# Solar algae-removal raft

**Who and why**

We look after reservoirs and lakes. In summer, algae gather near the surface faster than boat crews can clear them. We need an uncrewed, solar-powered raft that filters algae out of the water all day and reports the water's quality. Our own crews will build, launch and mend it.

**Volume**

- 10 rafts a year

**Work to be done**

- Filter at least 200 t of water a day, drawn from the top 0.3 m.
- Hold back algae colonies of 0.1 mm and larger.
- Carry 200 kg of wet algae between emptyings.
- Measure water quality down to 8 m.
- Reach 0.75 m/s, move in any direction and turn on the spot.

**Power**

- 2.7 kW of solar panels and a 48 V supply, with no circuit above 60 V.
- Two days without useful sun must not stop filtering, with an hour's travel at full power each day.

**Size, mass and handling**

- Fit a storage bay 6 m square and 2.1 m high, with everything mounted.
- Aim for 2,200 kg empty. The yard crane's limit is 3,000 kg.
- Stand on level, hard ground without a cradle.
- Work in water 0.8 m deep.

**Conditions**

- Fresh water, full sun, and air from -10 to 35 °C, including winter storage.
- Electrical enclosures to IP66.
- Strike a quay at full speed, loaded and from any direction, with nothing bent.

**Safety and service**

- A person in a boat at any corner can stop all propulsion.
- A blocked filter must not overload the raft.
- One person can reach the filters, opening any cover with no more than 120 N. Filter media come out by hand.

**Design reasoning**

**Where the water should be lifted, and where it shouldn't**

200 t a day is 139 L/min. Four pumps of 40 L/min give 160 L/min, or 230 t a day, and one can sit on each side of the raft. Each draws from a long case with upright slots 290 to 410 mm above the keel. I expect a draught of 355 mm empty and 385 mm loaded, so the water comes from the top 95 mm. The price is that thick floating scum isn't skimmed.

My first thought is to put the filters on deck. Two chambers with 1.28 m² of floor each, filled 0.35 m deep, would put 0.9 t of water on the floats. I hang them in the lake instead, where that water weighs nothing. The pumps then lift only about 0.43 m to the spray bars, against their rated 3 m.

Water falls through catch mats and zeolite in a lift-out basket, then through foam with 0.5 mm pores and foam with 0.05 mm pores, backed by wire mesh. The chamber's walls and floor have 1.4 m² of slots, so 80 L/min crosses them at about 1 mm/s. If the foam clogs, a float switch at 440 mm stops that chamber's pumps. Should the switch fail, water spills over a sill at 450 mm, about 10 mm deep, with at most 1.28 m² × 0.105 m = 134 kg above the lake in each chamber.

**An eight-sided deck**

Six 450 W modules make 2.7 kW. Four lie along the sides and two over the raised centre. The corners left between the outer four are cut off, which gives room for thrusters and bumpers. Two modules in series would reach 112 V on a cold day, so each has its own 56 V lead to one of two chargers.

Pumps take 240 W and the electronics about 40 W. Two days at 90 % conversion need 280 W × 48 h / 0.9 = 14.9 kWh, and two hours at 4 × 800 W add 6.4 kWh. Four batteries of 51.2 V and 132 Ah hold 27 kWh, one under each outer module.

The centre modules are the service hatches. Each weighs about 49 kg, with its centre 0.525 m from the hinge: 252 N m. Two 850 N gas springs at a 97 mm lever give back 165 N m. The remaining 87 N m needs 91 N at the grips, 0.955 m out. The springs lock, so a hatch stays where it is left.

**Moving sideways, and standing ashore**

Four fixed thrusters set at 45° could also push in any direction, but only 71 % of their thrust would point along a side. I estimate 232 N each, and that layout would reach about 0.73 m/s. Steerable pods use all 928 N. Thrust fades to nothing at the propellers' pitch speed, 0.105 m × 1,530 / 60 = 2.68 m/s. At 0.75 m/s it is down to 668 N, against a drag of 0.5 × 1,000 × 1.8 m² × 1.1 × 0.75² = 557 N. That leaves 20 % for a drag that is a guess. Motors of 3.5 N m at 1,400 rpm would give 195 N each and reach about 0.74 m/s, just short, so these are rated for 4.2 N m at 1,530 rpm.

Pods fixed below the floats would stop the raft standing on the ground. Pods fixed above the keel line would have only 75 mm of water over their 250 mm propellers. So each column slides down 260 mm once afloat, which gives 335 mm of cover. A spring plunger holds it up ashore.

The column is a 50 × 5 mm stainless tube in two acetal bushes 195 mm apart. The lower one is 608 mm above the lowered propeller. Rated thrust bends the column there with 141 N m, or 19 MPa. That bush takes 4.1 times the thrust, 1.0 kN. It lies midway between the two steering bearings, so each carries 0.5 kN and no moment.

Steering runs through gears of 16, 32 and 16 teeth, because the column must pass through the last one. Module 5 keeps that gear's roots outside its 60 mm sleeve; at module 4 they would cut into it. At full thrust the upper bush drags with about 0.72 kN × 0.2 × 25 mm = 3.6 N m, and I reckon on another 3 N m for seals and side flow. The worm gearmotor gives 6.6 N m at the column and locks itself. That leaves no margin. So the controls ease the thrust while the pods turn, and steering under thrust has to be tested.

The propeller needs the motor's full rated 4.2 N m, so I want a bollard test early. The columns don't kick up. A hard grounding should break the printed pod first, and that is the piece to replace.

**The quay**

Loaded, the raft weighs about 2,680 kg and brings 0.5 × 2,680 × 0.75² = 754 J to a wall. If a rigid bumper gave 5 mm, the mean force would be 151 kN. I hang each bumper on four rubber mounts of 250 N/mm, which work in shear whichever way it is struck. Together they give 39 mm at 39 kN. But about 1.5 t of water in the chambers and intake cases moves with the raft. It raises the blow to 1,180 J and the travel to 49 of the mounts' 50 mm. Hangers carry this into the lower frame, with posts up to the deck braces.

**Making ten a year**

The frame is mostly 50 mm stainless box section, with 70 mm at the lower braces and bumper hangers. It is sawn, TIG welded in a jig and painted, and needs no moulds or dies. Cases and chambers are laser-cut stainless sheet, and baskets aluminium sheet, bent where needed and welded.

Forty floats a year justify one rotational mould. It asks for even walls and round corners: 6 mm and 50 mm radius here. Foam filling keeps a holed float up. The polyethylene rim is moulded in quarters and welded to a ring. In 40 K of sun each side moves 2.2 m × 0.16 mm/m K × 40 K = 14 mm, so the ring slides on bushes.

Pods, noses, heads and propellers are printed in PA12 powder, which builds a pod's bulkhead and motor ring in one piece. Steering housings are milled, so bearing seats and dowel holes share one set-up. Motors, pumps, batteries, modules, gas springs and rubber mounts are bought. The mesh liner must be made to order, with seams agreed with its maker.

**Cables, heat and the probe**

The harness rings the raised centre, above the water. Hoses are strapped under the rails and end in quick couplings at the baskets. Each thruster's supply rises beside its column to a gland under the head. The chargers lose perhaps 5 % of 2.7 kW, or 135 W, so aluminium keels under the sealed control box reach into the lake.

The winch drum holds 30 turns at a mean radius of 65 mm, about 12 m of cable. The 2 kg probe needs 1.5 N m on the outer layer, against 5 N m.

**Building and reaching it again**

The order is frame, floats and intakes, then chambers, controls and hoses. Thrusters, bumpers and rim follow, then the corner plates, outer modules and hatches. The mast goes on last. Batteries lie under the outer modules, and baskets, the control box's fuses and isolator under the hatches. The lifting lugs are reached with the corner plates off. If two slings take the whole loaded raft, each lug sees 13.1 kN, or 27 MPa beside its eye.

**Against the brief**

- **Filtering:** 230 t a day by pump rating, from the top 95 mm. Not shown for the foam, which must pass 80 L/min in each chamber under 55 mm of head before the switch trips; its resistance has to be measured. Draught must be measured, for the slots run dry if it falls below 290 mm.
- **Colonies of 0.1 mm:** the pores are 0.05 mm; to be tested.
- **Payload:** 100 kg for each basket and its chamber; to be tested, for only about 43 L lie between a basket's mats and its overflow. The rest spills into the chamber; if it clogs the foam there, the baskets must be deeper.
- **Probe depth:** 10 m; met.
- **Speed:** 668 N of thrust at 0.75 m/s against 557 N of drag; met by calculation. The drag is a guess, so the speed is to be tested. The controls hold the raft to 0.75 m/s, the speed its bumpers are sized for. Moving any way and turning on the spot: met, with the thrust eased while the pods turn.
- **Power:** 2.7 kW at 48 V, with no circuit rated above 58 V; met. Two dark days take 21.3 of 27 kWh; met until ageing takes a fifth of that.
- **Bay:** 5.25 m square over the bumpers, which leaves 0.75 m for moving them out, and 1.86 m high; met.
- **Mass:** the 2,200 kg aim is missed. The pieces add up to about 2,480 kg, partly for the bumpers. The crane's 3,000 kg is met empty and dry. With 200 kg of algae, 0.4 t of water in the foam and 0.4 t in the intake cases, which drain slowly, it is missed, so algae and mats must come out before a lift. I see no cheap way to shed 280 kg, and the change to the bumpers will add some: will the buyer take the raft at that weight?
- **Standing ashore:** missed if a float comes out low. On level, hard ground there are 5 mm under the skegs, and a moulded float 500 mm high can come out 1 % low, which takes up all of that. Skegs 15 mm shorter would clear the ground, but they would reach only 10 mm below the blades instead of 25, too little to guard them on stones. So the pods must sit 15 mm higher, and the columns and the water over the propellers have to be worked out again for that. The chambers, 10 mm up, then hang lowest and keep 5 mm, less the sag of their rails and thin floors. That sag must be measured with wet mats.
- **Shallow water:** 640 mm needed when loaded; met.
- **Quay strike:** not shown square on: 1 mm of travel is left for the water pushed along outside. Missed for a glancing blow on one bumper end, which may dent an intake case and bend a bracket above about 0.65 m/s, or sooner with the water aboard. The bumpers must stand further out on stiffer brackets, with distance, mounts, brackets and tube worked out together for both blows at full speed; this costs weight and some reach to the stop buttons. The mounts' stiffness needs confirming, and so does their travel when one end is struck.
- **Climate and IP66:** the rim has room for the range; sealing is to be tested. That the batteries refuse charge below 0 °C, and how pumps and hoses drain for winter, must be settled.
- **Stop:** a button at each corner, about 0.5 m inside the bumper, cuts all drives; met. Its reach from a boat must be tried once the bumpers stand further out.
- **Blocked filter:** switch and overflow hold it to 268 kg, which sinks the floats 40 of the 115 mm they have left; met.
- **Service:** a hatch opens with 91 N; met at 20 °C. At -10 °C weaker gas springs make it 109 of the 120 N, so it must be measured cold. The foam mats come out only after the basket. In steel it would weigh about 37 kg with its spray bars, more than the 25 kg usually allowed for one person, so it is made of aluminium and weighs about 13 kg. Its paint keeps it off the chamber's steel and must be kept whole. Its floor bows more than a steel one, and is to be tested under 160 kg of zeolite and algae. Whether one person can lift the basket out, and reach in from the corner plates, is to be tested too.

Two more points stay open. The welded frame is 4.75 m wide and travels as a wide load, which the buyer has yet to accept. The circuit boards have no vias inside their power chips' pads, and I estimate 90 °C at the hottest copper in 45 °C air, to be measured in the closed box.

The model that follows has neither the stronger bumpers nor the higher pods yet. I won't release it for building until both are in it.

design.py (build123d, millimetres) builds the pieces and their assembly, and ends with product, the parts list, where each made piece names the folder of its shop programs. Its other words: bodies: what moves as one, the first standing still; joins: how the copies of a body hold; joints: a tree, each at 0 in the pose drawn; stops: copies that meet at the end of a range; loops: pins that close a linkage; couples: gears, screws, belts and cables; cables: drawn only; order: each copy with the way it comes from, and how far; show: about six seconds of the product at work; carries: the load of its use; yearly: how many are made in a year; spec: the ratings, loads, sizes and flows of such a product; drives: what moves each axis; balances: it walks, flies, swims or balances. Part 1 of 6:

FILE: design.py
"""ECO-BOT: an eight-sided solar raft that filters algae, moved by four steerable thrusters."""

import functools
from collections import namedtuple
from math import acos, atan, cos, degrees, hypot, pi, radians, sin, sqrt, tan

from build123d import *


ROOT2 = sqrt(2)
LOW = (Align.CENTER, Align.CENTER, Align.MIN)
HIGH = (Align.CENTER, Align.CENTER, Align.MAX)
UP, DOWN = (0, 0, 1), (0, 0, -1)
PLUS_X, MINUS_X, PLUS_Y, MINUS_Y = (1, 0, 0), (-1, 0, 0), (0, 1, 0), (0, -1, 0)
BOTH = (-1, 1)
SIDES = [Rot(0, 0, 90 * k) for k in range(4)]  # X points out through a long side
CORNERS = [Rot(0, 0, 45 + 90 * k) for k in range(4)]  # X points out through a short side
HALVES = [Rot(0, 0, 0), Rot(0, 0, 180)]

# Frame
TUBE, TUBE_WALL, TUBE_R = 50, 4, 6
HALF = TUBE / 2
GRID, GRID_END, GRID_Z = 1085, 2310, 525  # four crossing rails
GRID_IN, GRID_OUT, GRID_LOW, GRID_TOP = GRID - HALF, GRID + HALF, GRID_Z - HALF, GRID_Z + HALF
OUTER_RAIL_AT, BEARER_AT = 2150, 340
OUTRIGGER_AT, OUTRIGGER_L = 700, 200
LOWER_BRACE_AT, UPPER_BRACE_AT, CORNER_RAIL_END = 2380, 2120, 2145
BRACE = 70  # the lower braces carry thrusters and bumpers, and are of a larger section
BRACE_IN, BRACE_OUT, BRACE_Z, BRACE_LOW = LOWER_BRACE_AT - BRACE / 2, LOWER_BRACE_AT + BRACE / 2, GRID_TOP - BRACE / 2, GRID_TOP - BRACE
CHAMBER_RAIL_AT, SPINE_W, SPINE_GAP = 730, 120, 4
SPINE_TAB_L, SPINE_TAB_W, SPINE_TAB_END, SPINE_SCREW_AT, SPINE_SCREW_OUT = 100, 56, 24, 14, 7
CAMERA_POST_L, CAMERA_SCREW_UP = 350, 40
LUG_AT, LUG_W, LUG_H, LUG_EYE, LUG_T = 1420, 80, 100, 32, 10  # reached with the corner plates off; a spreader keeps the slings upright
CENTRE_POST_WALL, PANEL_RAIL_WALL, PANEL_RAIL_R = 5, 2, 4
CORNER_RAIL_Z, PANEL_FRAME_Z, RING_Z = 733, 775, 845
RING_TOP = RING_Z + HALF
POST_L = PANEL_FRAME_Z - HALF - GRID_TOP
CENTRE_POST_L = RING_Z - HALF - GRID_TOP
BEARER_L = OUTER_RAIL_AT - HALF - GRID_OUT
BEARER_MID = GRID_OUT + BEARER_L / 2
OUTRIGGER_MID = OUTER_RAIL_AT + HALF + OUTRIGGER_L / 2
CORNER_RAIL_MID = (GRID_OUT + CORNER_RAIL_END) / 2
BAY_MID, BAY_W = (CHAMBER_RAIL_AT + GRID) / 2, GRID - CHAMBER_RAIL_AT - TUBE
BAY_SCREW_AT = 85
CLEAR = {3: 3.4, 4: 4.5, 5: 5.5, 6: 6.6, 8: 9, 10: 11, 12: 13.5, 16: 17.5}  # ISO 273 medium
PITCH = {3: 0.5, 4: 0.7, 5: 0.8, 6: 1, 8: 1.25, 10: 1.5, 12: 1.75, 16: 1.5, 22: 1.5, 24: 1.5}  # from M16 on, the fine threads of glands and panel parts
KEY_HOLE = {8: 16, 10: 19}  # lets a screw's head through a tube's near wall
WEEP_D, BEARER_WEEP_AT, BRACE_WEEP_AT, POST_WEEP_UP = 8, 1200, 330, 10  # rain and spray that get in there drain out again, before frost can swell the tube
RIVET_NUT_D, RIVET_NUT_L, RIVET_NUT_THREAD = {6: 9, 8: 11}, {6: 23, 8: 25}, {6: 20, 8: 22}  # closed-end, with flush heads; all sit in the frame's 4 mm walls
RIVET_NUT_NECK = 7  # wall and bulge: the thread begins below them
BOSS_D, BOSS_HEAD_D, BOSS_L, BOSS_THREAD = 20, 28, 25, 20  # polyethylene bosses with a moulded-in M8 insert, spin-welded flush into floats and rim
DOG_D = {8: 5.5, 10: 7}  # ISO 4028
BONDED_SEAL_T = 1  # M8, 8.7 x 14
EDGE_BREAK = 0.3  # on the cut edges of plates that a hand meets; drawn only where it is ground on

# Solar modules and their frames
MODULE_L, MODULE_W, MODULE_H = 2094, 1038, 35
GLASS_L, GLASS_W = 2004, 982
CELL_ROWS, CELL_COLUMNS, CELL_PITCH_L, CELL_PITCH_W, CELL_GAP = 14, 7, 141, 137, 6
RIBBONS, RIBBON_W, RIBBON_T = 3, 2.5, 0.3  # over each row of cells
PANEL_AT, HATCH_AT, PANEL_FRAME_W = 1647, 565, 1060
PANEL_RAIL_AT, PANEL_TIE_AT = PANEL_FRAME_W / 2 - HALF, GRID_IN - HALF
CLAMP_AT, CLAMP_L, CLAMP_W, CLAMP_LIP, CLAMP_LIP_T, CLAMP_PAD_H = 350, 40, 12, 10, 4, 12  # two on each end of a module and one on each side, screwed from above
CLAMP_PLAY = 4  # a side: modules are sold to 2 mm and grow 0.5 in the sun; the pads are welded last, from a gauge
CLAMP_SLIDE = 1.5  # either way: each clamp is slid up to its module
CLAMP_HEEL_W, CLAMP_RELIEF = 3.5, 2  # the screw pulls between heel and lip, so the lip squeezes the module on its rails
CLAMP_H = MODULE_H + CLAMP_LIP_T - CLAMP_PAD_H
JUNCTION_AT, JUNCTION_Z = (-300, 880), 10
TAB_L, TAB_W, TAB_T, TAB_AT = 75, 40, 8, 430  # stands out as a grip

# Hatches: the two centre modules swing up about the spine on gas springs. X runs out from the spine and Y along it
HINGE_AT, HINGE_Z, HINGE_EDGE, HATCH_OPEN = 40, 945, 14, 70
LEAF_L, LEAF_LOW, LEAF_PLAY = 70, 68, 2
PIVOT_D, PIVOT_L, PIVOT_THREAD_L, PIVOT_HEAD_D, PIVOT_HEAD_H = 10, 12, 13, 16, 7  # ISO 7379, M8
STRUT_LUG_AT, STRUT_LUG_W, STRUT_LUG_L, STRUT_REACH = 1020, 30, 45, 600
STRUT_D, STRUT_BORE, STRUT_ROD_D, STRUT_EYE_D, STRUT_EYE_W, STRUT_NECK, STRUT_TUBE_END, STRUT_END_T = 22, 19, 10, 20, 10, 26, 290, 12
STRUT_FOOT, STRUT_HEAD = Vector(SPINE_W / 2 + STRUT_LUG_L, 0, RING_Z), Vector(STRUT_REACH, 0, RING_TOP - STRUT_LUG_L)
HINGE = Vector(HINGE_AT, 0, HINGE_Z)
STRUT_SHUT = (STRUT_HEAD - STRUT_FOOT).length
STRUT_STROKE = (HINGE + (STRUT_HEAD - HINGE).rotate(Axis.Y, -HATCH_OPEN) - STRUT_FOOT).length - STRUT_SHUT

DECK_Z, RIM_KNEE_Z = 770, 680
RIM_IN, RIM_DIAGONAL, RIM_WIDE, RIM_FLAT = 2175, 2295, 230, 115
RIM_CORNER_R, RIM_CREASE_R, RIM_EDGE_R = 25, 30, 14
RIM_WALL, RIM_END_R, RIM_INNER_R = 8, 8, 4
# A solid splice is welded in between two quarters. It is faced to suit the welded frame, with 3 mm to melt, and takes up 1 % of the mouldings' size either way (44 mm)
RIM_SPLICE = 50
RIM_SCREW_Z = GRID_TOP + POST_L / 2
# The ring lies on the frame and slides on sixteen bushes: 40 K of sun moves each side 14 mm out and its outer bushes 7 mm along, 35 K of frost 12 mm in
RIM_SHRINK, RIM_GROW, RIM_PLAY = 12, 15, 7
RIM_FIT = 6  # a side, either way, for welding the ring; its bosses are drilled from the posts
RIM_GAP = RIM_SHRINK + RIM_FIT
BUSH_BORE, BUSH_D, BUSH_FLANGE_D, BUSH_FLANGE_T, BUSH_L = 8.5, 14, 32, 4, RIM_GAP + TUBE_WALL + RIM_GROW + RIM_FIT

# Corner plates
PLATE_T, BORDER_T, BORDER_W = 6, 6, 27
PLATE_Z = CORNER_RAIL_Z + HALF
WINDOW_APEX, WINDOW_BASE = 1600, 2260
NOTCH_W, NOTCH_AT = 440, 2180
DOT_D, DOT_PITCH = 26, 49
PLATE_SCREWS_AT = (1250, 2040)
STOP_AT, STOP_OFF, STOP_Z, STOP_BRACKET_W, STOP_BRACKET_T = 2240, 165, 718, 60, 6  # a stop button in each notch, just under the deck

# Floats
FLOAT_AT, FLOAT_L, FLOAT_W, FLOAT_H, FLOAT_R, FLOAT_WALL = 1690, 1980, 860, GRID_LOW, 50, 6
FLOAT_GROOVES, FLOAT_GROOVE_PITCH, FLOAT_GROOVE_R, FLOAT_GROOVE_DEEP, FLOAT_LIP_R = 9, 200, 30, 12, 25
FLOAT_SCREWS_AT, FLOAT_FILLER_D, FLOAT_FILLER_AT = (280, 350), 24, (0, 700)  # on the crane a float of 72 kg hangs on eight nuts
FOAM_SHRINK = 0.9  # the fill draws off the wall as it cures

# Bumpers
BUMPER_D, BUMPER_AT, BUMPER_Z = 127, 2700, 350
BUMPER_STRAIGHT, BUMPER_R, BUMPER_TURN, BUMPER_END = 1500, 400, 42, 100
BUMPER_WALL, BUMPER_CAP_T = 4, 3
BUMPER_KNEE = BUMPER_STRAIGHT / 2 + BUMPER_R * tan(radians(BUMPER_TURN / 2))
BUMPER_LEG = BUMPER_R * tan(radians(BUMPER_TURN / 2)) + BUMPER_END
BUMPER_TIP = (-BUMPER_LEG * sin(radians(BUMPER_TURN)), BUMPER_KNEE + BUMPER_LEG * cos(radians(BUMPER_TURN)))
BRACKET_AT, BRACKET_W = 500, 100
# A bumper hangs on four rubber mounts, which give in shear whichever way it is struck, and spring back
BRACKET_T, BRACKET_FROM, MOUNTS_AT = 15, 2090, (2140, 2330)
MOUNT_D, MOUNT_H = 150, 100
MOUNT_SCREW_D, MOUNT_PITCH, MOUNT_STUD_L, MOUNT_THREAD_L = 16, 2, 18, 18
MOUNT_SEAT_D, MOUNT_SEAT_T = 80, 20  # a tapped seat for each mount, welded under the hanger
MOUNT_Z = BRACE_LOW - MOUNT_SEAT_T - MOUNT_H
BRACKET_Z = MOUNT_Z - BRACKET_T
HANGER_FROM = GRID_OUT * ROOT2 + BRACKET_AT  # a hanger runs from the rail to the lower brace, and a post ties it to the upper brace
HANGER_L, HANGER_MID, HANGER_POST_L = BRACE_IN - HANGER_FROM, (BRACE_IN + HANGER_FROM) / 2, CORNER_RAIL_Z - HALF - GRID_TOP

# Intake cases, pumps and hoses
SHEET, SHEET_R = 2, 3
INTAKE_BACK, INTAKE_FRONT, INTAKE_LOW, INTAKE_BEVEL, INTAKE_L, INTAKE_END_T = 2200, 2450, 100, 65, 2040, 6
INTAKE_W, INTAKE_H = INTAKE_FRONT - INTAKE_BACK, GRID_LOW - INTAKE_LOW
SLOTS, SLOT_PITCH, SLOT_W, SLOT_L, SLOT_UP = 36, 55, 15, 120, 250
LAP_W, LAP_RIVETS, LAP_PITCH, LAP_RIVET_D = 20, 4, 550, 4  # the top laps over the slotted front
LAP_TOP = INTAKE_H - INTAKE_BEVEL - SHEET_R
INTAKE_SCREWS_AT = (25, 155)  # from the back wall
CLEAT_L, CLEAT_LEG, CLEAT_T = 170, 40, 4  # screwed to the outriggers' sides, so that a case comes off under the rim; tacked to it in place
DRAIN_D, DRAIN_UP = 8, 12  # empties a case that is lifted out
PIPE_D, PIPE_WALL, PIPE_UP, PIPE_HOLES, PIPE_HOLE_D, PIPE_HOLE_PITCH = 60.3, 2, 100, 22, 8, 90  # DN50; its holes are the narrowest place before the filters
PIPE_SEAT_D, PIPE_L = 64, INTAKE_L + 2 * INTAKE_END_T - 1  # it draws out of the pump plate with its cover
GUIDE_LEG, GUIDE_T, GUIDE_PLAY = 40, 3, 0.3  # the pipe slides in a V from the hand hole to its seat
GUIDE_UP = PIPE_UP - (PIPE_D / 2 + GUIDE_PLAY) * ROOT2
HAND_HOLE_D = 124
INTAKE_COVER_D, INTAKE_COVER_T = 150, 6  # with its handle turned inboard it passes under the bumper
STALK_W, HANDLE_L, HANDLE_W, HANDLE_UP, THUMB_SCREW_AT = 36, 130, 44, 350, 45  # handle and screws stand above the water
THUMB_SCREW_L, THUMB_KNOB_D, THUMB_KNOB_H = 14, 25, 20
INTAKE_COVER_SCREWS = [(INTAKE_W / 2 + s * THUMB_SCREW_AT, HANDLE_UP) for s in BOTH]
PIPE_AT, PIPE_Z = INTAKE_BACK + INTAKE_W / 2, INTAKE_LOW + PIPE_UP
PUMP_END = (1, -1, 1, -1)  # which end of each case carries its pump
PUMP_PORT_D, PUMP_SCREW_AT, PUMP_FLANGE_T, PUMP_OUTLET_AT, PUMP_BARB, PUMP_LEAD_AT = 44, 40, 8, 45, 100, 170
HOSE_BORE, HOSE_D, HOSE_R, HOSE_LAP, HOSE_PINCHED_D = 32, 40, 120, 40, 38.8  # a wire helix keeps it round in the bends
HOSE_Z, HOSE_RISER_AT, STRAPS_AT, STRAP_W, STRAP_T = GRID_LOW - HOSE_D / 2, 2100, (1550, 1900), 12, 1  # strapped under the rails, above the water

# Filter chambers
CHAMBER_AT, CHAMBER_L, CHAMBER_W, CHAMBER_LOW, CHAMBER_H, CHAMBER_LIP = 560, 1396, 920, 10, 740, 30
CHAMBER_TOP = CHAMBER_LOW + CHAMBER_H
EAR_L, EAR_LEG, EAR_T, EAR_SCREW_AT = 400, 50, 5, 150
EAR_AT = CHAMBER_L / 2 + SHEET
MESH_T, LINING_T, LINING_TOP = 1, 25, CHAMBER_TOP - 2
OVERFLOW_Z, OVERFLOW_W, OVERFLOW_H = 450, 400, 40
OUTLET_W, OUTLET_L, OUTLET_PITCH, OUTLET_UP, SIDE_OUTLETS, END_OUTLETS = 50, 370, 80, 228, 16, 10  # walls and floor are slotted behind the linings, 1.4 m2 in all
FLOOR_OUTLET_L, FLOOR_OUTLET_PITCH, FLOOR_OUTLETS = 190, (215, 100), (4, 13)
LINING_WINDOW_W, LINING_WINDOW_H = 520, 70
LINING_WINDOW_Z = OVERFLOW_Z + LINING_WINDOW_H / 2
LEVEL_AT, LEVEL_Z, LEVEL_D, LEVEL_OUT = 230, 475, 16, 14
LEVEL_IN, LEVEL_TRIP_Z, LEVEL_FLOAT_D = 80, 440, 28  # its stem passes the linings' window and turns down
BASKET_L, BASKET_W, BASKET_H, BASKET_END_H = 1240, 760, 190, 255
SACKS, SACK_L, SACK_W, SACK_H = 4, 1230, 188, 80  # of zeolite
BASKET_SLOTS, BASKET_SLOT_AT = 12, 345  # only along the side walls, so that the water crosses inner and outer sacks
SACK_PITCH = (BASKET_W - 2 * SHEET) / SACKS
BASKET_LOW = CHAMBER_TOP + SHEET - BASKET_H
SPRAY_D, SPRAY_WALL, SPRAY_AT, SPRAY_UP, SPRAY_L, SPRAY_END = HOSE_BORE, 2, 120, 226, 1280, 760
NIPPLE_D, NIPPLE_L, COUPLER_D, COUPLER_FROM, COUPLER_TO = 45.5, 44, 64, 12, 75  # cam-and-groove coupling DN32, EN 14420-7
SPRAY_HOLES, SPRAY_HOLE_D, SPRAY_HOLE_PITCH = 12, 10, 100
SPRAY_Z = BASKET_LOW + SPRAY_UP

# Steering boxes: X runs from the column to the pinion, Z from the housing's open underside
COLUMN_AT, COLUMN_OFF = 2245, (-85, 85, -85, 85)
COLUMN_D, COLUMN_WALL, COLUMN_CHAMFER = 50, 5, 1
DROP = 260  # afloat, each thruster is let down so far: its blades turn a third of a metre under water, and its head stays 45 above the deck
KEYWAY_W, KEYWAY_DEEP, KEY_SCREW_L, KEY_SCREW_PLAY = 7.5, 2.5, 20, 0.2  # two ISO 4028 M10 screws run in two keyways: they clock the column and end its travel
MODULE, SMALL_TEETH, IDLER_TEETH, TOOTH_SHIFT, BACKLASH = 5, 16, 32, 0.3, 0.25
GEAR_Z, GEAR_W, HOB_TIP_R = 14, 20, 1
IDLER_AT = MODULE * (SMALL_TEETH + IDLER_TEETH) / 2
PINION_AT = 2 * IDLER_AT
SMALL_TIP_D = MODULE * (SMALL_TEETH + 2 + 2 * TOOTH_SHIFT)
IDLER_TIP_D = MODULE * (IDLER_TEETH + 2 - 2 * TOOTH_SHIFT)
HOUSING_Z, HOUSING_H, POCKET_H, COVER_T, END_FLOAT = 483, 65, 40, 25, 0.2
CORD_D, CORD_OFF, CORD_GROOVE_W, CORD_GROOVE_DEEP = 3, 6, 4, 2.3  # the cover's seal, round the pocket
MOTOR_GASKET_T, MOTOR_GASKET_GAP = 1, 0.8
HOUSING_FROM, HOUSING_TO, HOUSING_W = -62, 332, 2 * (BRACE_IN - COLUMN_AT)
POCKET = ((0, 50), (IDLER_AT, 88), (270, 50))  # centres and radii
BEARING_BORE, BEARING_D, BEARING_W, BALL_D = 60, 78, 10, 4.8  # 6812
BEARING_SEAT_D = BEARING_D - 0.02  # N7: the thrust turns with the column, so the outer rings are tight and the inner ones slide on
SEAL_D, SEAL_W, SEAL_SEAT_DEEP, SLEEVE_HOLE_D = 72, 8, 19, 62  # DIN 3760 60 x 72 x 8
SLEEVE_D, SHOULDER_D, SLEEVE_FROM = BEARING_BORE - 0.02, 64, -30
# The column bears in two short bushes 195 apart, one midway between the sleeve's bearings and one under the deck: a bearing takes twice the pod's force, and no moment
LAND_BORE, LAND_SEAT_D, LAND_PRESS, LAND_L, LAND_SHOULDER_D, LAND_WAY_D = COLUMN_D + 0.7, 55, 0.08, 20, 53, 55.5
LAND_Z = (POCKET_H - LAND_L) / 2
BEAD_D, BEAD_L, BEAD_TIP_D, BEAD_RAMP, BEAD_GROOVE_D, BEAD_GROOVE_W = 55.8, 2.8, 54.5, 2.2, 56, 3  # a bead on each bush snaps into a groove at its seat's floor, and holds it when the cold loosens the press fit
HOLDER_H, HOLDER_R, HOLDER_FLANGE_L, HOLDER_FILLET_R, HOLDER_CORNER_R = 50, 48, 210, 20, 8  # the upper bush's holder, under the upper brace
HOLDER_Z, HOLDER_BACK, HOLDER_SCREW_AT = CORNER_RAIL_Z - HALF - HOLDER_H, UPPER_BRACE_AT - COLUMN_AT, abs(COLUMN_OFF[0])
LATCH_UP, LATCH_PIN_D, LATCH_HOLE_D, LATCH_STROKE, LATCH_THREAD_L = 15, 8, 8.5, 8, 21  # a plunger holds the raised column; its knob lies clear of the head
LATCH_FLATS, LATCH_NUT_H, LATCH_BODY_L, LATCH_KNOB_D, LATCH_KNOB_H = 19, 8, 26, 31, 22
# The collar floats on a buffer: a thruster that is let fall (45 J) squeezes it 20 mm with under 5 kN, which goes into the housing and not through the bearings
THRUST_BORE, THRUST_D, THRUST_T, BUFFER_L, BUFFER_STROKE = 62, 90, 2, 40, 20
COLLAR_D, COLLAR_BORE, COLLAR_SKIRT, COLLAR_LIP, COLLAR_SCREW_L, COLLAR_SCREW_UP, COLLAR_SCREW_TIP, COLLAR_LIFT = 84, 65, 40, 20, 16, 9, 27, 2
COLLAR_W, COLLAR_Z = COLLAR_SKIRT + COLLAR_LIP, HOUSING_H + THRUST_T + BUFFER_L
SLEEVE_TO, KEY_SCREW_UP = COLLAR_Z + COLLAR_SKIRT - BUFFER_STROKE, COLLAR_SKIRT + COLLAR_LIP / 2
COVER_SCREWS = [(x, y * 75) for x in (-45, 305) for y in BOTH]
DOWELS, DOWEL_D, DOWEL_L, DOWEL_DEEP = [(10, 80), (260, -80)], 8, 24, 12
HOUSING_SCREW_AT, HOUSING_SCREW_ROW = 110, 18  # four screws in two rows
STEER_GLANDS = [(303, y * 20) for y in BOTH]
GEARMOTOR_SCREW_AT, GEARMOTOR_SHAFT_D, GEARMOTOR_SHAFT_L, KEY_W, KEY_TO = 20, 12, 56, 4, 7.8  # DIN 6885 key
PINION_HUB_D, PINION_BORE, PINION_Z, SHAFT_SHOULDER_D = 30, GEARMOTOR_SHAFT_D + 0.04, 9.5, 15
MAGNET_SCREW_FLATS, MAGNET_SCREW_H, MAGNET_SCREW_L = 17, 5, 10  # holds the pinion against its shoulder
IDLER_BORE, IDLER_CHAMFER, IDLER_HUB_D, IDLER_PLAY, LUG_MAGNET_AT = 16, 0.8, 36, 0.3, 60
PIN_D, PIN_DEEP, PIN_TAPER_L, PIN_HEAD_D, PIN_HEAD_T = 12, 16, 1.5, 26, 3
MAGNET_D, POT_MAGNET_T, MAGNET_STUD_L = 12, 5, 8
LIMIT_ANGLE = 102  # of the idler: its magnet trips a switch 8 degrees early, at 188 degrees of the column
BOARD_T, BOARD_WASHER_T = 1.6, 0.5
STEER_BOARD = [(100, -68), (170, -68), (230, -45), (290, -38), (312, -22), (312, 22), (290, 38), (230, 45), (170, 68), (100, 68)]
STEER_BOARD_SCREWS = [(150, -58), (150, 58), (280, 0)]

# Pods: X points to the nose, from the column's axis. Motor and speed controller are sealed in themselves; pod and column flood and drain, and the lake cools both
POD_Z, POD_R, NOSE_TIP = 155, 90, 305
POD_TURN = 79  # from the steering box's X, where the raised column is latched
HOUSING_TURN = [-90 if off > 0 else 90 for off in COLUMN_OFF]
POD_WAY = [45 + 90 * k + turn + POD_TURN for k, turn in enumerate(HOUSING_TURN)]
NOSE_JOINT, NOSE_CURVE = 80, ((190, 81), (260, 54))
POD_WALL, NOSE_LAP, POD_TAPER, POD_TAIL, POD_TAIL_R, POD_TAIL_WALL = 4, 15, -80, -165, 40, 7
MOTOR_D, MOTOR_FROM, MOTOR_TO, MOTOR_BOSS_D, MOTOR_BOSS_L = 150, -95, 55, 50, 30
PROP_SHAFT_D, BULKHEAD_T, MOTOR_SCREW_AT, MOTOR_THREAD_L, MOTOR_SCREW_WAY_D, LEAD_NOTCH_W = 12, 6, 28, 10.5, 14, 16
NOSE_SCREW_AT, NOSE_SCREW_WAYS, NOSE_BOSS_D, NOSE_BOSS_H, SPOT_FACE = 73, (60, 180, 300), 12, 15, 0.3  # from the top
ESC_DOWN, ESC_THREAD_L = 47, 10  # the speed controller lies on the motor's front cap
SOCKET_D, SOCKET_FLOOR, SOCKET_TOP, SOCKET_BOLT_Z, WASHER_T = 68, 97, 165, 135, 1.6
JACKET_SLOT_L, JACKET_SLOT_W, JACKET_SLOTS = 90, 8, (55, 125, 145, 215, 235, 305)  # from the top
SKEG_T, SKEG_DEEP = 8, 150
PROP_AT, PROP_HUB_L, PROP_SEAT, PROP_PITCH, PROP_PIN_AT = -167, 62, 40, 105, 5  # takes 4.2 N m and gives 232 N at 1530 rpm
BLADE = ((24, 38, 12), (50, 46, 10), (75, 56, 7), (98, 54, 5), (116, 38, 3.5), (125, 14, 2.5))  # radius, chord, thickness
COLUMN_LOW = POD_Z + SOCKET_FLOOR
SUPPLY_D, CLIP_T, CLIP_OFF = 9, 2, 17  # the supply rises beside the column to the head, from a clip under the deck

# Thruster heads
HEAD_WAY = (105, 215, 175, 70)
HEAD_L, HEAD_W, HEAD_R, HEAD_BACK, HEAD_TAPER = 215, 105, 18, 52, 4
HEAD_Z, HEAD_H, LID_H, LID_OVER = 1075, 86, 22, 2
HEAD_GASKET_T, HEAD_GAP, HEAD_STOP_D = 3, 2, 9
HEAD_HUB_H, HEAD_INLET_AT, HEAD_INLET_BOSS_D, GLAND_NUT_Z, GLAND_NUT_FLATS, GLAND_NUT_H = 48, (27, 27), 30, 43.5, 19, 3  # both cables come in through glands on the hub
HEAD_WALL, HEAD_SOCKET_DEEP, HEAD_SET_Z, HEAD_SCREW_IN = 4, 38, 22, 17
HEAD_MID = HEAD_L / 2 - HEAD_BACK
HEAD_SCREWS = [(HEAD_MID + x * (HEAD_L / 2 - HEAD_SCREW_IN), y * (HEAD_W / 2 - HEAD_SCREW_IN)) for x in BOTH for y in BOTH]
HEAD_GROOVE_W, HEAD_GROOVE_DEEP, HEAD_SET_L = 6, 2, 20  # the set screw's dog lies in a groove of the column, so the thruster can be lifted by its head
TERMINALS_AT, TERMINALS_Z = 95, 16
COLUMN_L = HEAD_Z + HEAD_SOCKET_DEEP - COLUMN_LOW

# Mast
MAST_AT, MAST_W, MAST_TOP, MAST_PLATE_T = -140, 40, 1826, 8
MAST_WALL, MAST_R, MAST_FOOT_L, MAST_FOOT_W, MAST_CABLE_D, MAST_CABLE_DOWN = 3, 4, 100, 60, 20, 22
MAST_SCREWS = [(x * 35, y * 17) for x in BOTH for y in BOTH]
MAST_L = MAST_TOP - RING_TOP - MAST_PLATE_T
DOME_AT, DOME_D, DOME_BALL_D, DOME_H, DOME_SCREW_AT = 115, 170, 110, 140, 55
ANTENNA_D, ANTENNA_H = 48, 24  # a low puck on the mast's top

# Batteries and control box
BATTERY_L, BATTERY_W, BATTERY_H, BATTERY_FOOT_T, BATTERY_SCREW_AT, BATTERY_PLUG_Z = 620, 460, 170, 6, 200, 110
BATTERY_PLUG_L, BATTERY_POST_D, MINUS_POST_AT = 20, 32, 90
FUSE_D, FUSE_L, FUSE_THREAD_D, FUSE_THREAD_L, FUSE_INLET_AT = 44, 50, 24, 14, 25  # it sits on the plus post, and a short lead brings the minus to its switch
BOX_Y, BOX_L, BOX_W, BOX_H, BOX_T, BOX_R = 320, 1392, 250, 195, 4, 6
BOX_RIM_W, BOX_RIM_T, BOX_GASKET_T, BOX_GAP, BOX_SPACER_D, BOX_BEARER_AT = 20, 8, 6, 4, 10, 650
CHASSIS_L, CHASSIS_W, CHASSIS_T, HEAT_PAD_T = 1360, 224, 6, 1  # the chassis is bedded on the box's floor
KEEL_L, KEEL_H, KEEL_T, KEEL_R = 400, 330, 10, 40
KEELS = [(-55, -415), (55, -415), (0, 415)]  # under the chargers and converters, and under the computer
CHASSIS_TOP = BOX_T + HEAT_PAD_T + CHASSIS_T
BOX_SCREW_ROWS = (80, 240, 400, 550, 690)  # none lies under the spine
FLAP_Y, FLAP_W, FLAP_L, FLAP_EDGE, FLAP_H = 55, 170, 370, 20, 20  # in the lid, over fuses and breakers
FLAP_SCREWS = [(x * (FLAP_W + FLAP_EDGE) / 2, y * FLAP_L / 2) for x in BOTH for y in (-1, 0, 1)]
LID_Z = BOX_H + BOX_RIM_T + BOX_GAP
BOX_SCREWS = [*[(x * (BOX_W + BOX_RIM_W) / 2, s * y) for x in BOTH for s in BOTH for y in BOX_SCREW_ROWS], *[(0, y * ((BOX_L + BOX_RIM_W) / 2 + BOX_T)) for y in BOTH]]
BOX_MOUNTS = [(x * BAY_SCREW_AT, y * BOX_BEARER_AT) for x in BOTH for y in BOTH]
Unit = namedtuple("Unit", "x y wide long high")  # a cased unit: its place on the chassis and its sizes
UNIT_FOOT, UNIT_FOOT_T = 12, 3
UNITS = {
    "Charger-1": Unit(0, -565, 186, 130, 70), "Charger-2": Unit(0, -395, 186, 130, 70),
    "Distributor-1": Unit(0, -20, 170, 200, 80), "Contactor-1": Unit(55, -170, 70, 70, 70), "Precharge-1": Unit(-55, -170, 70, 70, 45),
    "Drive converter-1": Unit(-55, -265, 74, 100, 45), "Logic converter-1": Unit(55, -265, 74, 100, 32), "Breakers-1": Unit(0, 165, 90, 130, 75),
    "Computer-1": Unit(0, 560, 150, 105, 55), "Modem-1": Unit(0, 648, 90, 55, 25)}
ISOLATOR_Z, ISOLATOR_D, ISOLATOR_L, ISOLATOR_FLANGE_T, ISOLATOR_SCREW_AT = 150, 52, 70, 5, 27  # in the box's end, under a hatch
MAIN_BOARD_Y, MAIN_BOARD_W, MAIN_BOARD_L, SPACER_H, SPACER_STUD_L = 360, 140, 200, 8, 5
MAIN_BOARD_EDGE, MAIN_BOARD_ROWS = 6, (-36, 54)  # the inner screws stand between the plugs
MAIN_BOARD_SCREWS = [*[(x * (MAIN_BOARD_W / 2 - MAIN_BOARD_EDGE), y * (MAIN_BOARD_L / 2 - MAIN_BOARD_EDGE)) for x in BOTH for y in BOTH],
                     *[(x * (MAIN_BOARD_W / 2 - MAIN_BOARD_EDGE), y) for x in (-1, 0, 1) for y in MAIN_BOARD_ROWS]]
PUMP_PLUGS = [(-60, -72 + 24 * k) for k in range(4)]  # on the controller board
STEER_PLUGS = [(-25, -72 + 24 * k) for k in range(4)]
WINCH_PLUG, PROBE_PLUG, STOP_PLUG = (-60, 36), (-60, 72), (-25, 36)
LEVEL_PLUGS, HOME_PLUG = [(-22, 66), (-22, 90)], (-4, 78)
DRIVE_PLUG, BUS_PLUG, LOGIC_PLUG, PRECHARGE_PLUG, COIL_PLUG, LINK_PLUG = (58, -74), (58, -50), (58, -18), (58, 8), (58, 34), (58, 74)
GLAND_H, LOW_ROW, HIGH_ROW, VENT_Y = 25, 125, 160, -200  # the glands' length and heights, and the vent's place
GLANDS = {  # each cable's gland: along the box, and its row
    **{f"module {k + 1}": (y, HIGH_ROW) for k, y in enumerate((-605, -565, -525, -395, -355, -435))},
    **{f"battery {k + 1}": (-110 + 30 * k, HIGH_ROW) for k in range(4)}, "socket": (60, HIGH_ROW),
    **{f"level {k + 1}": (MAIN_BOARD_Y + y, HIGH_ROW) for k, (_, y) in enumerate(LEVEL_PLUGS)}, "home": (470, LOW_ROW),
    **{f"thruster {k + 1}": (120 + 30 * k, HIGH_ROW) for k in range(4)},
    **{f"pump {k + 1}": (MAIN_BOARD_Y + y, LOW_ROW) for k, (_, y) in enumerate(PUMP_PLUGS)},
    **{f"steering {k + 1}": (MAIN_BOARD_Y + y, HIGH_ROW) for k, (_, y) in enumerate(STEER_PLUGS)},
    "winch": (MAIN_BOARD_Y + WINCH_PLUG[1], LOW_ROW), "probe": (MAIN_BOARD_Y + PROBE_PLUG[1], LOW_ROW), "stop": (MAIN_BOARD_Y + STOP_PLUG[1], HIGH_ROW),
    "dome": (540, HIGH_ROW), "camera": (580, HIGH_ROW), "antenna": (648, HIGH_ROW)}
DOCK_W, DOCK_H, DOCK_T, DOCK_TOP, DOCK_HOLE_DOWN = 120, 125, 4, 540, 85
BUTTON_D, BUTTON_HOLE_D, BUTTON_TAIL_D, BUTTON_L, BUTTON_NUT_FLATS = 22, 22.3, 20, 44, 27  # IEC 60947-5-1: a plain hole, and a nut behind it
DOCK_SOCKET_D, DOCK_HOLE_D, DOCK_TAIL_D, DOCK_TAIL_L, DOCK_NUT_FLATS = 24, 24.5, 21, 40, 30
PANEL_THREAD_L, BACK_NUT_H = 15, 5

# Probe winch: Z runs along the drum from the motor's cheek
WINCH_Y, WINCH_UP, WINCH_SPAN = -560, 140, 116
CHEEK_W, CHEEK_T, CHEEK_R, CHEEK_FOOT, CHEEK_OVER, CHEEK_HOLE_D = 210, 4, 6, 62, 45, 20
CHEEK_BEARER_OFF = 40
DRUM_D, DRUM_FLANGE_D, DRUM_FLANGE_T, DRUM_W, DRUM_HUB_D, DRUM_HUB_L = 100, 180, 6, 36, 36, 22  # narrow, so that the cable spools by itself
DRUM_L = DRUM_W + 2 * (DRUM_FLANGE_T + DRUM_HUB_L)
WINCH_SHAFT_L, SHAFT_FLAT, PROBE_CABLE_D, PROBE_TOP, PROBE_DEEP = 66, 1, 6, 480, 10000
FAIRLEAD_W, FAIRLEAD_T, FAIRLEAD_Z, EYE_D = 60, 8, GRID_Z - 4, 16
HOME_AT, HOME_D, HOME_PITCH, HOME_L, HOME_UP = 30, 12, 1, 55, 12  # senses the stowed probe, and zeroes the winch's encoder
BOBBIN_D, BOBBIN_H, BOBBIN_STUD_L, BOBBIN_THREAD_L, ROTOR_L = 12, 15, 10, 8, 59  # the gearmotor alone carries the drum; the slip ring follows it on rubber
LAYERS, LAYER_TURNS = 5, DRUM_W // PROBE_CABLE_D  # 12 m of cable
FIRST_LAYER_R = (DRUM_D + PROBE_CABLE_D) / 2
WIND_R = FIRST_LAYER_R + PROBE_CABLE_D * (LAYERS - 1) / 2


# ---------------------------------------------------------------- shared features

Bore = namedtuple("Bore", "at along d depth thread pitch", defaults=(0, 0))  # thread: how deep it is tapped; pitch: if not the usual one


def drill(bores):
    """Cuts holes into the part that is being built; a tapped one runs on at its core size."""
    for d, depth, thread, pitch in dict.fromkeys(bore[2:] for bore in bores):
        with Locations(*[Plane(bore.at, z_dir=bore.along) for bore in bores if bore[2:] == (d, depth, thread, pitch)]):
            Cylinder(d / 2, thread or depth, align=LOW, mode=Mode.SUBTRACT)
            if thread:
                Cylinder((d - (pitch or PITCH[d])) / 2, depth, align=LOW, mode=Mode.SUBTRACT)


def drill_for_bosses(bores):
    """Cuts the countersunk holes of spin-welded bosses into the part that is being built."""
    for bore in bores:
        with Locations(Plane(bore.at, z_dir=-Vector(bore.along))):
            CounterSinkHole(BOSS_D / 2, BOSS_HEAD_D / 2, bore.depth, counter_sink_angle=90)


def wall_bore(x, face, d, aside=0, size=TUBE):
    """A hole through one wall of a frame tube."""
    _, y, z = face
    return Bore((x, y * size / 2 + aside * abs(z), z * size / 2 + aside * abs(y)), tuple(-v for v in face), d, TUBE_WALL + 8)


def nut_bore(x, aside=0):
    """The hole for an M8 rivet nut in a frame tube's top."""
    return wall_bore(x, UP, RIVET_NUT_D[8], aside=aside)


def screw_way(x, face, d=8, aside=0, size=TUBE):
    """A screw's hole in one wall, and the way in for its head opposite."""
    return [wall_bore(x, face, CLEAR[d], aside, size), wall_bore(x, tuple(-v for v in face), KEY_HOLE[d], aside, size)]


Tube = namedtuple("Tube", "length bores start end w h wall r", defaults=((), 0, 0, TUBE, TUBE, TUBE_WALL, TUBE_R))  # start, end: mitres


def box_tube(tube):
    """A sawn box section along X, its middle at the origin."""
    with BuildPart() as part:
        with BuildSketch(Plane.YZ):
            RectangleRounded(tube.w, tube.h, tube.r)
            RectangleRounded(tube.w - 2 * tube.wall, tube.h - 2 * tube.wall, tube.r - tube.wall, mode=Mode.SUBTRACT)
        extrude(amount=tube.length / 2 + tube.w, both=True)
        for way, mitre in zip(BOTH, (tube.start, tube.end)):
            split(bisect_by=Plane((way * tube.length / 2, 0, 0), z_dir=(way, -way * tan(radians(mitre)), 0)), keep=Keep.BOTTOM)
        drill(tube.bores)
    return part.part


def angle_bar(leg, thick, length, bores=()):
    """A sawn angle along X, its legs toward +Y and +Z."""
    with BuildPart() as part:
        with BuildSketch(Plane.YZ):
            Polygon((0, 0), (leg, 0), (leg, thick), (thick, thick), (thick, leg), (0, leg), align=None)
        extrude(amount=length / 2, both=True)
        drill(bores)
    return part.part

def round_tube(d, wall, length, bores):
    """A sawn round tube along Z from 0."""
    with BuildPart() as part:
        with BuildSketch():
            Circle(d / 2)
            Circle(d / 2 - wall, mode=Mode.SUBTRACT)
        extrude(amount=length)
        drill(bores)
    return part.part


Fold = namedtuple("Fold", "line t r length")  # the sheet's middle line in X and Z, thickness, inside radius, length along Y


def folded(fold):
    with BuildPart() as part:
        with BuildSketch(Plane.XZ):
            with BuildLine():
                FilletPolyline(*fold.line, radius=fold.r + fold.t / 2)
            trace(line_width=fold.t)
        extrude(amount=fold.length / 2, both=True)
    return part.part


def hat(wide, high, lip, length):
    """A channel with both edges folded outward, standing on z = 0."""
    x, low, top = (wide - SHEET) / 2, SHEET / 2, high - SHEET / 2
    return Fold([(-wide / 2 - lip, top), (-x, top), (-x, low), (x, low), (x, top), (wide / 2 + lip, top)], SHEET, SHEET_R, length)


def turned(profile, plane=Plane.XZ, axis=Axis.Z):
    """A solid of revolution from its outline."""
    with BuildPart() as part:
        with BuildSketch(plane):
            Polygon(*profile, align=None)
        revolve(axis=axis)
    return part.part


def ring(bore, outside, wide):
    return turned([(bore / 2, 0), (outside / 2, 0), (outside / 2, wide), (bore / 2, wide)])


def pad(long, wide, thick):
    with BuildPart() as part:
        with BuildSketch():
            Rectangle(long, wide)
        extrude(amount=thick)
    return part.part


def on(point, normal):
    """The place of a fastener that sits at a point of a face."""
    return Location(Plane(point, z_dir=normal))


# ---------------------------------------------------------------- frame

def brace_length(at):
    return 2 * (at - GRID_OUT * ROOT2)


HOUSING_SCREWS = [(x * HOUSING_SCREW_AT, z * HOUSING_SCREW_ROW) for x in BOTH for z in BOTH]
MAIN_RAIL = Tube(2 * GRID_END)
CROSS_RAIL = Tube(2 * GRID_IN)
ARM = Tube(GRID_END - GRID_OUT)
BEARER = Tube(BEARER_L, [
    *[b for s in BOTH for at in FLOAT_SCREWS_AT for b in screw_way(FLOAT_AT + s * at - BEARER_MID, DOWN)],
    *[nut_bore(FLOAT_AT + s * BATTERY_SCREW_AT - BEARER_MID) for s in BOTH],
    wall_bore(BEARER_WEEP_AT - BEARER_MID, DOWN, WEEP_D)])
OUTRIGGER = Tube(OUTRIGGER_L, [wall_bore(INTAKE_BACK + x - OUTRIGGER_MID, PLUS_Y, RIVET_NUT_D[8]) for x in INTAKE_SCREWS_AT])
LOWER_BRACE = Tube(brace_length(LOWER_BRACE_AT), [b for x, z in HOUSING_SCREWS for b in screw_way(x, PLUS_Y, 10, z, BRACE)], 45, -45, BRACE, BRACE)
UPPER_BRACE = Tube(brace_length(UPPER_BRACE_AT), [
    *[b for k in (-2, 0, 2) for b in screw_way(k * HOLDER_SCREW_AT, DOWN, 10)],  # the holder takes two holes, the cable's clip the third
    *[wall_bore(s * BRACE_WEEP_AT, DOWN, WEEP_D) for s in BOTH]], 45, -45)
BUMPER_HANGER = Tube(HANGER_L, (), 45, 0, BRACE, BRACE)  # it drains under the rail
HANGER_POST = Tube(HANGER_POST_L)
CHAMBER_RAIL = Tube(2 * GRID_IN, [nut_bore(c * CHAMBER_AT + s * EAR_SCREW_AT) for c in BOTH for s in BOTH])
BAY_BEARER = Tube(BAY_W, [nut_bore(s * BAY_SCREW_AT) for s in BOTH])
RIM_POST = Tube(POST_L, [wall_bore(0, DOWN, BUSH_D + 2 * RIM_PLAY), wall_bore(0, UP, BUSH_FLANGE_D + 2), wall_bore(POST_WEEP_UP - POST_L / 2, DOWN, WEEP_D)])
INNER_POST = Tube(POST_L)
CENTRE_POST = Tube(CENTRE_POST_L, wall=CENTRE_POST_WALL)
CAMERA_POST = Tube(CAMERA_POST_L, screw_way(CAMERA_SCREW_UP - CAMERA_POST_L / 2, UP))
CORNER_RAIL = Tube(CORNER_RAIL_END - GRID_OUT, [wall_bore(x - CORNER_RAIL_MID, face, RIVET_NUT_D[6]) for x in PLATE_SCREWS_AT for face in (UP, DOWN)], 0, -45)
PANEL_RAIL = Tube(2 * PANEL_TIE_AT, (), 45, -45, wall=PANEL_RAIL_WALL, r=PANEL_RAIL_R)
PANEL_TIE = Tube(2 * PANEL_RAIL_AT, (), 45, -45)
RING_SIDE = Tube(2 * GRID, (), 45, -45)
RING_END = Tube(2 * GRID, [nut_bore(s * at, aside) for at, aside in ((SPINE_SCREW_AT, -SPINE_SCREW_OUT), (HATCH_AT + TAB_AT, 0)) for s in BOTH], 45, -45)
SPINE = Tube(2 * (GRID_IN - SPINE_GAP), [
    *[nut_bore(MAST_AT + x, y) for x, y in MAST_SCREWS], wall_bore(MAST_AT, UP, MAST_CABLE_D + 8), wall_bore(MAST_AT, DOWN, MAST_CABLE_D)], w=SPINE_W)
MAST = Tube(MAST_L, [Bore((MAST_L / 2 - MAST_CABLE_DOWN, 0, -MAST_W / 2), UP, MAST_CABLE_D, 12)], w=MAST_W, h=MAST_W, wall=MAST_WALL, r=MAST_R)


def make_main_rail():
    return box_tube(MAIN_RAIL)


def make_cross_rail():
    return box_tube(CROSS_RAIL)


def make_arm():
    return box_tube(ARM)


def make_bearer():
    return box_tube(BEARER)


def make_outrigger():
    return box_tube(OUTRIGGER)


def make_lower_brace():
    return box_tube(LOWER_BRACE)


def make_upper_brace():
    return box_tube(UPPER_BRACE)


def make_bumper_hanger():
    return box_tube(BUMPER_HANGER)


def make_hanger_post():
    return box_tube(HANGER_POST)


def make_chamber_rail():
    return box_tube(CHAMBER_RAIL)


def make_bay_bearer():
    return box_tube(BAY_BEARER)


def make_rim_post():
    return box_tube(RIM_POST)


def make_inner_post():
    return box_tube(INNER_POST)


def make_centre_post():
    return box_tube(CENTRE_POST)


def make_camera_post():
    return box_tube(CAMERA_POST)


def make_corner_rail():
    return box_tube(CORNER_RAIL)


def make_panel_rail():
    return box_tube(PANEL_RAIL)


def make_panel_tie():
    return box_tube(PANEL_TIE)


def make_ring_side():
    return box_tube(RING_SIDE)


def make_ring_end():
    return box_tube(RING_END)


def make_spine():
    return box_tube(SPINE)


def make_mast():
    return box_tube(MAST)


def make_lifting_lug():
    with BuildPart() as part:
        with BuildSketch():
            Rectangle(LUG_W, LUG_H, align=(Align.CENTER, Align.MIN))
            with Locations((0, LUG_H)):
                Circle(LUG_W / 2)
                Circle(LUG_EYE / 2, mode=Mode.SUBTRACT)
        extrude(amount=LUG_T)
    return part.part


def make_hatch_tab():
    with BuildPart() as part:
        with BuildSketch() as outline:
            Rectangle(TAB_L, TAB_W, align=(Align.MIN, Align.CENTER))
            fillet(outline.vertices().group_by(Axis.X)[-1], 8)
            with Locations((HALF, 0)):
                Circle(CLEAR[8] / 2, mode=Mode.SUBTRACT)
        extrude(amount=TAB_T)
    return part.part


def make_spine_tab():
    """Lies across the ring, so that the spine lifts off the control box."""
    with BuildPart() as part:
        with BuildSketch():
            with Locations((SPINE_TAB_END, 0)):
                RectangleRounded(SPINE_TAB_L, SPINE_TAB_W, 8, align=(Align.MAX, Align.CENTER))
            with Locations((SPINE_SCREW_OUT, 0)), GridLocations(0, 2 * SPINE_SCREW_AT, 1, 2):
                Circle(CLEAR[8] / 2, mode=Mode.SUBTRACT)
        extrude(amount=TAB_T)
    return part.part


PIVOT_BORE = Bore((0, 0, TAB_T), DOWN, 8, TAB_T + 7, TAB_T + 3)


def make_hinge_bracket():
    """Stands on a spine tab and carries one end of both hatches; its origin lies between their axes."""
    wide, foot, low = HINGE_AT + HINGE_EDGE, SPINE_TAB_W / 2 - 2, RING_TOP + TAB_T - HINGE_Z
    with BuildPart() as part:
        with BuildSketch() as outline:
            Polygon((-foot, low), (foot, low), (wide, -HINGE_EDGE), (wide, HINGE_EDGE), (-wide, HINGE_EDGE), (-wide, -HINGE_EDGE), align=None)
            fillet(outline.vertices().group_by(Axis.Y)[-1], HINGE_EDGE - 2)
            with GridLocations(2 * HINGE_AT, 0, 2, 1):
                Circle(PIVOT_D / 2 + 0.2, mode=Mode.SUBTRACT)
        extrude(amount=TAB_T)
    return part.part


def make_hinge_leaf():
    """Its origin lies on the hatch's axis."""
    edge = HINGE_EDGE
    with BuildPart() as part:
        with BuildSketch() as outline:
            Polygon((0, -LEAF_LOW), (LEAF_L, -LEAF_LOW), (LEAF_L, RING_TOP + TUBE - TUBE_R - HINGE_Z), (edge, edge), (-edge, edge), (-edge, -edge), align=None)
            fillet(outline.vertices(), 6)
        extrude(amount=TAB_T)
        drill([PIVOT_BORE])
    return part.part


def make_strut_lug():
    """Its origin lies on the gas spring's eye, and its root toward -X."""
    with BuildPart() as part:
        with BuildSketch():
            Rectangle(STRUT_LUG_L, STRUT_LUG_W, align=(Align.MAX, Align.CENTER))
            Circle(STRUT_LUG_W / 2)
        extrude(amount=TAB_T)
        drill([PIVOT_BORE])
    return part.part


def strut_half(profile):
    """One half of a gas spring: its eye lies about Y at the origin, and the rest along X."""
    with BuildPart() as part:
        add(turned(profile, Plane.XY, Axis.X))
        with BuildSketch(Plane.XZ):
            Circle(STRUT_EYE_D / 2)
            Rectangle(STRUT_NECK + 1, STRUT_ROD_D + 2, align=(Align.MIN, Align.CENTER))
            Circle(PIVOT_D / 2 + 0.05, mode=Mode.SUBTRACT)
        extrude(amount=STRUT_EYE_W / 2, both=True)
    return part.part


def make_strut_cylinder():
    r, bore, rod, floor, gland = STRUT_D / 2, STRUT_BORE / 2, STRUT_ROD_D / 2 + 0.05, STRUT_NECK + STRUT_END_T, STRUT_TUBE_END - STRUT_END_T
    return strut_half([(STRUT_NECK, 0), (STRUT_NECK, r), (STRUT_TUBE_END, r), (STRUT_TUBE_END, rod), (gland, rod), (gland, bore), (floor, bore), (floor, 0)])


def make_strut_rod():
    rod, piston, at = STRUT_ROD_D / 2, STRUT_BORE / 2 - 0.05, STRUT_SHUT + STRUT_STROKE - STRUT_TUBE_END + STRUT_END_T
    return strut_half([(STRUT_NECK, 0), (STRUT_NECK, rod), (at, rod), (at, piston), (at + STRUT_END_T, piston), (at + STRUT_END_T, 0)])


CLAMP_PAD_BORE = Bore((0, 0, CLAMP_PAD_H / 2), DOWN, 6, CLAMP_PAD_H + 6, CLAMP_PAD_H + 3)


def make_clamp_pad():
    with BuildPart() as part:
        Box(CLAMP_L, CLAMP_W, CLAMP_PAD_H)
        drill([CLAMP_PAD_BORE])
    return part.part


STOP_BORE = Bore((0, 0, STOP_BRACKET_T), DOWN, BUTTON_HOLE_D, STOP_BRACKET_T)


def make_stop_bracket():
    with BuildPart() as part:
        with BuildSketch():
            Rectangle(STOP_AT - UPPER_BRACE_AT - HALF, STOP_BRACKET_W, align=(Align.MAX, Align.CENTER))
            Circle(STOP_BRACKET_W / 2)
        extrude(amount=STOP_BRACKET_T)
        drill([STOP_BORE])
    return part.part


DOCK_BORE = Bore((0, -DOCK_HOLE_DOWN, DOCK_T), DOWN, DOCK_HOLE_D, DOCK_T)


def make_dock_plate():
    with BuildPart() as part:
        with BuildSketch():
            RectangleRounded(DOCK_W, DOCK_H, 8, align=(Align.CENTER, Align.MAX))
        extrude(amount=DOCK_T)
        drill([DOCK_BORE])
    return part.part


# ---------------------------------------------------------------- rim, floats, corner plates, bumpers

def from_side(out, along, z, way):
    """A point given from the long side on one hand of a corner, in that corner's axes."""
    return ((out + along) / ROOT2, way * (out - along) / ROOT2, z)


RIM_BORES = [Bore(from_side(RIM_IN + RIM_GAP, along, RIM_SCREW_Z, s), from_side(1, 0, 0, s), BOSS_D, RIM_WALL + 8) for s in BOTH for along in (BEARER_AT, PANEL_TIE_AT)]


def rim_section():
    """Across the rim: x outward from the posts' faces, y upward."""
    with BuildSketch() as section:
        Polygon((RIM_GAP, GRID_TOP), (RIM_WIDE, GRID_TOP), (RIM_WIDE, RIM_KNEE_Z), (RIM_FLAT, DECK_Z), (RIM_GAP, DECK_Z), align=None)
        fillet(section.vertices().filter_by(lambda v: v.X > RIM_GAP + 1), RIM_CREASE_R)
        fillet(section.vertices().filter_by(lambda v: v.X < RIM_GAP + 1), RIM_EDGE_R)
    return section.sketch


@functools.cache
def rim_body(wall=0):
    """A quarter of the rim, from the splice in one long side to the splice in the next; with wall, the room inside it."""
    vertex, outline = RIM_IN * ROOT2 - RIM_DIAGONAL, rim_section()
    first, last = (from_side(RIM_IN, RIM_SPLICE / 2 + wall, 0, s) for s in BOTH)
    with BuildPart() as part:
        with BuildLine() as path:
            FilletPolyline(first, (RIM_DIAGONAL, -vertex, 0), (RIM_DIAGONAL, vertex, 0), last, radius=RIM_CORNER_R)
        with BuildSketch(Plane(first, x_dir=(1, -1, 0), z_dir=(-1, -1, 0))):
            add(outline)
            if wall:
                offset(amount=-wall)
        sweep(path=path.line)
        ends = part.faces().filter_by(lambda f: len(f.edges()) > 8)
        fillet(ends.edges(), RIM_INNER_R if wall else RIM_END_R)
    return part.part


def make_rim():
    with BuildPart() as part:
        add(rim_body())
        add(rim_body(RIM_WALL), mode=Mode.SUBTRACT)
        drill_for_bosses(RIM_BORES)
    return part.part


def make_rim_splice():
    outline = rim_section()
    with BuildPart() as part:
        with BuildSketch():
            with Locations((-RIM_GAP, -GRID_TOP)):
                add(outline)
        extrude(amount=RIM_SPLICE)
    return part.part


def make_weld_boss():
    # its stainless insert is drawn as one with it
    r, head = BOSS_D / 2, BOSS_HEAD_D / 2
    return turned([(4, 0), (head, 0), (r, r - head), (r, -BOSS_L), (0, -BOSS_L), (0, -BOSS_THREAD), (4, -BOSS_THREAD)])


def make_rim_bush():
    bore, shank, flange = BUSH_BORE / 2, BUSH_D / 2, BUSH_FLANGE_D / 2
    return turned([(bore, -BUSH_L), (shank, -BUSH_L), (shank, 0), (flange, 0), (flange, BUSH_FLANGE_T), (bore, BUSH_FLANGE_T)])


FLOAT_SCREWS = [(x * at, y * BEARER_AT) for at in FLOAT_SCREWS_AT for x in BOTH for y in BOTH]
FLOAT_BORES = [Bore((x, y, FLOAT_H), DOWN, BOSS_D, FLOAT_WALL + 8) for x, y in FLOAT_SCREWS]
FILLER_BORE = Bore((*FLOAT_FILLER_AT, FLOAT_H), DOWN, FLOAT_FILLER_D, FLOAT_WALL + 10)


@functools.cache
def float_body(wall=0):
    """A float with stiffening grooves all round; with wall, the room inside it."""
    out = FLOAT_GROOVE_R - FLOAT_GROOVE_DEEP
    with BuildSketch(Plane.XZ) as track:
        with Locations((0, FLOAT_H / 2)):
            RectangleRounded(FLOAT_W + 2 * out, FLOAT_H + 2 * out, FLOAT_R + out)
    with BuildPart() as groove:
        with BuildSketch(Plane.XY.offset(FLOAT_H / 2)):
            with Locations((FLOAT_W / 2 + out, 0)):
                Circle(FLOAT_GROOVE_R + wall)
        sweep(path=track.sketch.wire())
    with BuildPart() as part:
        with Locations((0, 0, FLOAT_H / 2)):
            Box(FLOAT_W - 2 * wall, FLOAT_L - 2 * wall, FLOAT_H - 2 * wall)
        fillet(part.edges(), FLOAT_R - wall)
        with GridLocations(0, FLOAT_GROOVE_PITCH, 1, FLOAT_GROOVES):
            add(groove.part, mode=Mode.SUBTRACT)
        lip = sqrt((FLOAT_GROOVE_R + wall) ** 2 - (out + wall) ** 2)
        lips = part.edges().filter_by(lambda e: all(abs(abs((p.Y + FLOAT_GROOVE_PITCH / 2) % FLOAT_GROOVE_PITCH - FLOAT_GROOVE_PITCH / 2) - lip) < 0.01 for p in (e @ 0, e @ 0.5, e @ 1)))
        fillet(lips, FLOAT_LIP_R - wall)
    return part.part


def make_float():
    with BuildPart() as part:
        add(float_body())
        add(float_body(FLOAT_WALL), mode=Mode.SUBTRACT)
        drill_for_bosses(FLOAT_BORES)
        drill([FILLER_BORE])
    return part.part


def make_float_foam():
    """Backs the float's walls against the water, and keeps it up when it is holed."""
    with BuildPart() as part:
        add(float_body(FLOAT_WALL + FOAM_SHRINK))
        drill([bore._replace(depth=BOSS_L) for bore in (*FLOAT_BORES, FILLER_BORE)])
    return part.part


def make_float_plug():
    return turned([(0, -12), (FLOAT_FILLER_D / 2, -12), (FLOAT_FILLER_D / 2, 0), (17, 0), (16, 3), (0, 3)])


PLATE_SCREWS = [from_side(out, GRID, 0, s)[:2] for s in BOTH for out in PLATE_SCREWS_AT]


def corner_outline():
    """Outline of a corner plate and of its border: round the centre post, along the panel frames, and notched for the column."""
    leg, post, base, tip = MODULE_L / 2 + CLAMP_PLAY + CLAMP_W + 2, GRID_OUT + 3, RIM_DIAGONAL - 3, RIM_IN - 6
    half = [from_side(post, leg, 0, 1)[:2], from_side(tip, leg, 0, 1)[:2], (base, tip * ROOT2 - base), (base, NOTCH_W / 2), (NOTCH_AT, NOTCH_W / 2)]
    with BuildSketch() as outline:
        Polygon((post * ROOT2, 0), *[(x, -y) for x, y in half], *half[::-1], align=None)
        fillet(outline.vertices(), 3)
    return outline.sketch


def corner_window():
    wide, notch = WINDOW_BASE - WINDOW_APEX, NOTCH_W / 2 + BORDER_W
    half = [(WINDOW_BASE, wide), (WINDOW_BASE, notch), (NOTCH_AT - BORDER_W, notch)]
    with BuildSketch() as window:
        Polygon((WINDOW_APEX, 0), *[(x, -y) for x, y in half], *half[::-1], align=None)
        fillet(window.vertices(), 5)
    return window.sketch
